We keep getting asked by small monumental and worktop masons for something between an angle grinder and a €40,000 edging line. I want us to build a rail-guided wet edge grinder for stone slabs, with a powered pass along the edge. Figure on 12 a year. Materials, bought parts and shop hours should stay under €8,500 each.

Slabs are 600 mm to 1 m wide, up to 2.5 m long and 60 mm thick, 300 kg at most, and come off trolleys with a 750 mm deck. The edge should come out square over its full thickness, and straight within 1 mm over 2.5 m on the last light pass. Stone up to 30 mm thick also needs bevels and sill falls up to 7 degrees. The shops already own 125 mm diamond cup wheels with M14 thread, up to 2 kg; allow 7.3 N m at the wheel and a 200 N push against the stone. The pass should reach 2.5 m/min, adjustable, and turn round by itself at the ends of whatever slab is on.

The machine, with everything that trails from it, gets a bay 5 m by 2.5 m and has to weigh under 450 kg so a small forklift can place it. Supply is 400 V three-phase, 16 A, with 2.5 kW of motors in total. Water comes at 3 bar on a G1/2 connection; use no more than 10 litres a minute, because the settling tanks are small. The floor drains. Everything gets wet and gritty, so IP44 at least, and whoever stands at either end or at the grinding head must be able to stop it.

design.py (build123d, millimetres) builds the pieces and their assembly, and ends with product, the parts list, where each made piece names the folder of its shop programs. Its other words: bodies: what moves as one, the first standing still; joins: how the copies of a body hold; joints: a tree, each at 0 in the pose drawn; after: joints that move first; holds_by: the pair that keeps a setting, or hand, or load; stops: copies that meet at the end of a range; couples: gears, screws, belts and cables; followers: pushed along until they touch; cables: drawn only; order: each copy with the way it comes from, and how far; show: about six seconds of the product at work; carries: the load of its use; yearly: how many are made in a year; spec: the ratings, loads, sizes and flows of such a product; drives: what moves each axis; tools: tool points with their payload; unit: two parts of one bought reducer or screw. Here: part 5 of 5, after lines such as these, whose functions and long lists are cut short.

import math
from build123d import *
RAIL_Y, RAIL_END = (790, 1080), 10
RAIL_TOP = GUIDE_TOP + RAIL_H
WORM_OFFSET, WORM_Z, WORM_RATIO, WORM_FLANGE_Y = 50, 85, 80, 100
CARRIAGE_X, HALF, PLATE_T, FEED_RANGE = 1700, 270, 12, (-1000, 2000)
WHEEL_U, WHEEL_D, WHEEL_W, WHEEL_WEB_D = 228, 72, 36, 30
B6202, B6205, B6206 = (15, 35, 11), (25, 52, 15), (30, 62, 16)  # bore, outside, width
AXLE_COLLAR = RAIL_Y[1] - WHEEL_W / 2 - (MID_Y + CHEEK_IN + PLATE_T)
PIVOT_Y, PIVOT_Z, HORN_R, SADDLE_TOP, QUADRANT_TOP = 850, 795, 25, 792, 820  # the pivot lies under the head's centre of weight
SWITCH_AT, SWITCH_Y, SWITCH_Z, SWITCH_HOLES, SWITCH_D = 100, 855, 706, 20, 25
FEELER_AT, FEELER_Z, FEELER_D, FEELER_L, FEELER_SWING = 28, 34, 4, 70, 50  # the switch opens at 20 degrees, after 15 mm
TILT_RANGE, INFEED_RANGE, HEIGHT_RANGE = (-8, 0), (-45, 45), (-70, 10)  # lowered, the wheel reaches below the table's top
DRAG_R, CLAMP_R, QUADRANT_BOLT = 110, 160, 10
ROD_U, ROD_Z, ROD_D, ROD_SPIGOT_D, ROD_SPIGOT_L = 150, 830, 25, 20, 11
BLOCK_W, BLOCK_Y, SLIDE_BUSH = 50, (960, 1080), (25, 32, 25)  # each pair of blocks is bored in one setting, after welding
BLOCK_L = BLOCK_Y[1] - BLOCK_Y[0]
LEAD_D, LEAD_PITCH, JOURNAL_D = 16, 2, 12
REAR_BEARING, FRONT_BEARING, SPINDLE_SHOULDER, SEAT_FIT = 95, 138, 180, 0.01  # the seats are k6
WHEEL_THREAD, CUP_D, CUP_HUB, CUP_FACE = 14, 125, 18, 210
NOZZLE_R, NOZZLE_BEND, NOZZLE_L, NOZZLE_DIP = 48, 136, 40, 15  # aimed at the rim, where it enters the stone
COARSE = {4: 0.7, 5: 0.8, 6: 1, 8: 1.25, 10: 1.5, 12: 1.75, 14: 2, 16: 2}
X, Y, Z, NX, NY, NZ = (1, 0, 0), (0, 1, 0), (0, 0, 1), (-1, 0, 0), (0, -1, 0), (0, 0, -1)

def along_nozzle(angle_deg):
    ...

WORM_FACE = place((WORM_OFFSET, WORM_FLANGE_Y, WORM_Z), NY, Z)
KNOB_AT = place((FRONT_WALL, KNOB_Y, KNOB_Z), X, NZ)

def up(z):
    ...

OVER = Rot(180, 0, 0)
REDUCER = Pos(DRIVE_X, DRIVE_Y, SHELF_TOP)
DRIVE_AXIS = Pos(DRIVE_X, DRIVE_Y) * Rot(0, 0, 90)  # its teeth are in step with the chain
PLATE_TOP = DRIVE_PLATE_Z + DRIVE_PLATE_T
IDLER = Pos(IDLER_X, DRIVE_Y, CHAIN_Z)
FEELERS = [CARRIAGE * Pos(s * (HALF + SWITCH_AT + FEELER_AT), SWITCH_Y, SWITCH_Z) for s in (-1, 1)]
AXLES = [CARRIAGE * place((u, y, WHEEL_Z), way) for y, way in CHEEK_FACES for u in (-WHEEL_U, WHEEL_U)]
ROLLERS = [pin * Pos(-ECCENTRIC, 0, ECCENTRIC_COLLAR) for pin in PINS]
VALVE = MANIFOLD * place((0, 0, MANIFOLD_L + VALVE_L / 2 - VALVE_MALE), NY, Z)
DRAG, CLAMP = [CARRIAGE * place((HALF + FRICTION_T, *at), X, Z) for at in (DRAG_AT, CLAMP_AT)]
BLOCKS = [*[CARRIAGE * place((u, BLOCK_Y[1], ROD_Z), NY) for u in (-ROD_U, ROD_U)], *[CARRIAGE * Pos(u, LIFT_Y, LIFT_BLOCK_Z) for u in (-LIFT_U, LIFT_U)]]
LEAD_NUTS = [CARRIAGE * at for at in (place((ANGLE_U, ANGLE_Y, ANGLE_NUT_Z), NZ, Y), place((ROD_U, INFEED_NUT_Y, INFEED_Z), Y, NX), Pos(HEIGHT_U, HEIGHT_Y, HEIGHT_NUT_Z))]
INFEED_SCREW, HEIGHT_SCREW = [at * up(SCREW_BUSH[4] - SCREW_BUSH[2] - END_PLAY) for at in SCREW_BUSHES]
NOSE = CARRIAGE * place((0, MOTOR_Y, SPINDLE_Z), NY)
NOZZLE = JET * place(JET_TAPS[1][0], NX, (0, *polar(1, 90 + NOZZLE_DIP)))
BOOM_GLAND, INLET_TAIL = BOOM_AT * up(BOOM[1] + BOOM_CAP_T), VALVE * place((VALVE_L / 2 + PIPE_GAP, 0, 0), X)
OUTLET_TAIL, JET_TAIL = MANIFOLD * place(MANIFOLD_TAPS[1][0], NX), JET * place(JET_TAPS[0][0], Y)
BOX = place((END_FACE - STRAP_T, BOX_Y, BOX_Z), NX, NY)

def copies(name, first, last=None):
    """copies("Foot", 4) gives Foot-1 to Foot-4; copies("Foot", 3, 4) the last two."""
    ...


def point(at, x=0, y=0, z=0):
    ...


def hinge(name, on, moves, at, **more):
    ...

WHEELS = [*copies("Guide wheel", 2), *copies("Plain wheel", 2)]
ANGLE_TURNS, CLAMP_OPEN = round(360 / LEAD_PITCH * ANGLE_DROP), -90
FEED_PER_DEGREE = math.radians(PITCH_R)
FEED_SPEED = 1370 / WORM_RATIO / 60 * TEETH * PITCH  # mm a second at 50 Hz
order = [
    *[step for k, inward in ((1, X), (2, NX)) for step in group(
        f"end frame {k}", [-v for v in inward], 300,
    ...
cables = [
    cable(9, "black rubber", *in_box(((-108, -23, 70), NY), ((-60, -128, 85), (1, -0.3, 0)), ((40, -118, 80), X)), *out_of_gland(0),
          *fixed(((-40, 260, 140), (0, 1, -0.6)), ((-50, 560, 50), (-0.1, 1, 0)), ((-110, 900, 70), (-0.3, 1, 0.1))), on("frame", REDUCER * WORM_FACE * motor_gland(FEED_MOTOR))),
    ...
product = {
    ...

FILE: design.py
    "joints": [
        {"name": "feed", "type": "slide", "on": "frame", "moves": "carriage", "at": [CARRIAGE_X, RAIL_Y[0], RAIL_TOP], "axis": X, "range": FEED_RANGE},
        hinge("drive shaft", "frame", "drive shaft", DRIVE_AXIS * up(PLATE_TOP)),
        hinge("feed rotor", "frame", "feed rotor", REDUCER * WORM_FACE),
        hinge("idler", "frame", "idler", IDLER),
        *[hinge(f"wheel {k + 1}", "carriage", f"wheel {k + 1}", at * up(AXLE_COLLAR + WHEEL_W / 2)) for k, at in enumerate(AXLES)],
        *[hinge(name, "carriage", name, at * up(B6202[2] / 2)) for name, at in zip(("front roller", "rear roller"), ROLLERS)],
        *[hinge(name, "carriage", name, at * up(SWITCH_D) * turn, range=[0, FEELER_SWING]) for name, at, turn in zip(("near feeler", "far feeler"), FEELERS, (Location(), OVER))],
        {"name": "tilt", "type": "hinge", "on": "carriage", "moves": "cradle", "at": [CARRIAGE_X, PIVOT_Y, PIVOT_Z], "axis": NX, "range": TILT_RANGE, "after": {"clamp": CLAMP_OPEN},
         "holds_by": ["Friction washer-2", "Quadrant plate-1"]},
        {"name": "clamp", "type": "screw", "on": "cradle", "moves": "clamping lever", "at": point(CLAMP), "axis": NX, "pitch": COARSE[QUADRANT_BOLT], "range": [CLAMP_OPEN, 0]},
        {"name": "angle", "type": "screw", "on": "cradle", "moves": "angle screw", "at": point(LEAD_NUTS[0]), "axis": NZ, "pitch": LEAD_PITCH, "range": [0, ANGLE_TURNS], "after": {"clamp": CLAMP_OPEN, "tilt": TILT_RANGE[0]}},
        {"name": "infeed", "type": "slide", "on": "cradle", "moves": "head", "at": [CARRIAGE_X + ROD_U, sum(BLOCK_Y) / 2, ROD_Z], "axis": Y, "range": INFEED_RANGE},
        hinge("infeed screw", "head", "infeed screw", INFEED_SCREW),
        {"name": "height", "type": "slide", "on": "head", "moves": "saddle", "at": point(BLOCKS[3], z=BLOCK_L / 2), "axis": Z, "range": HEIGHT_RANGE},
        hinge("height screw", "head", "height screw", HEIGHT_SCREW),
        hinge("spindle", "saddle", "spindle", NOSE * up(FRONT_BEARING)),
        hinge("water", "carriage", "valve handle", VALVE * OVER, range=[0, 90], holds_by=["Water valve-1", "Water valve handle-1"]),
        hinge("speed", "frame", "speed knob", BOX * KNOB_AT * OVER, range=[-150, 150], holds_by=["Potentiometer-1", "Speed knob-1"]),
    ],
    "stops": [
        *[{"joint": "feed", "at": end, "between": ["Chain hanger-1", buffer]} for end, buffer in zip(FEED_RANGE, copies("Buffer", 2))],
        {"joint": "tilt", "at": TILT_RANGE[0], "between": ["Drag bolt-1", "Quadrant plate-1"]}, {"joint": "tilt", "at": TILT_RANGE[1], "between": ["Angle screw-1", "Angle pad-1"]},
        {"joint": "angle", "at": 0, "between": ["Stop pin-1", "Lead nut-1"]},
        {"joint": "infeed", "at": INFEED_RANGE[0], "between": ["Yoke-1", "Slide block-2"]}, {"joint": "infeed", "at": INFEED_RANGE[1], "between": ["Stop collar-1", "Slide block-2"]},
        {"joint": "height", "at": HEIGHT_RANGE[0], "between": ["Slide block-4", "Rod lug-2"]}, {"joint": "height", "at": HEIGHT_RANGE[1], "between": ["Slide block-4", "Head bar-1"]},
    ],
    "couples": [
        {"follows": "drive shaft", "drive": "feed", "ratio": -1 / FEED_PER_DEGREE, "between": ["Sprocket-1", "Chain lug-2"], "belt": "Feed chain-1"},
        {"follows": "idler", "drive": "drive shaft", "between": ["Idler sprocket-1", "Sprocket-1"], "belt": "Feed chain-1"},
        {"follows": "feed rotor", "drive": "drive shaft", "ratio": WORM_RATIO, "between": ["Reducer worm-1", "Reducer wheel-1"], "unit": True},
        *[{"follows": f"wheel {k + 1}", "drive": "feed", "between": [wheel, "Rail ridge-1" if k < 2 else "Rail-2"], "friction": True} for k, wheel in enumerate(WHEELS)],
        {"follows": "infeed screw", "drive": "infeed", "ratio": 360 / LEAD_PITCH, "between": ["Infeed screw-1", "Lead nut-2"]},
        {"follows": "height screw", "drive": "height", "ratio": -360 / LEAD_PITCH, "between": ["Height screw-1", "Lead nut-3"]},
    ],
    "followers": [{"joint": name, "between": [f"Limit switch feeler-{k}", f"Trip dog-{k}"], "toward": -1} for k, name in ((1, "near feeler"), (2, "far feeler"))],
    "drives": [
        {"joint": "feed", "by": ["Feed motor housing-1", "Feed motor shaft-1"], "rated": 2000, "peak": 2100, "speed": round(FEED_SPEED), "brake": False},  # the peak is what the clutch passes
        {"joint": "spindle", "by": ["Spindle motor housing-1", "Spindle motor shaft-1"], "rated": 7.3, "peak": 16, "speed": 2870 * 6, "brake": False},
    ],
    "tools": [{"on": "Diamond cup wheel-1", "at": point(NOSE, 0, CUP_D / 3, CUP_FACE), "payload_kg": 2}],
    "carries": [{"on": copies("Table tube", 2), "newtons": 3000}],
    "cables": cables,
    "order": order,
    "show": [{"move": {"feed": -900, "height": -70}, "seconds": 1.2}, {"move": {"infeed": -35, "spindle": 720}, "seconds": 0.8},
             {"move": {"feed": 1700, "spindle": 3600}, "seconds": 2.5, "steady": True}, {"move": {"height": -25, "clamp": CLAMP_OPEN, "spindle": 4320}, "seconds": 0.6},
             {"move": {"tilt": -7, "spindle": 5040}, "seconds": 0.6}, {"move": {"feed": 900, "spindle": 6480}, "seconds": 1, "steady": True}],
    "spec": {"grams": 390000, "volts": 400, "watts": 2500, "ip": 44, "use": "wet",
             "mates": [["Spindle-1", "M14"], ["Water valve-1", "G1/2"]],
             "loads": [{"on": "Diamond cup wheel-1", "newtons": 200, "way": Y}, {"joint": "spindle", "newton_metres": 7.3}, {"in": "Nozzle block-1", "bar": 0.5}],
             "flows": [{"of": "water", "bar": 3, "in": point(INLET_TAIL, z=30), "out": point(OUTLET_TAIL, z=25), "open": {"water": 0}, "shut": {"water": 90}, "bore": 3},  # the orifice is the narrowest place
                       {"of": "water", "bar": 0.5, "in": point(JET_TAIL, z=25), "out": point(NOZZLE * along_nozzle(NOZZLE_BEND), z=NOZZLE_L - 3), "bore": 4}]},
}
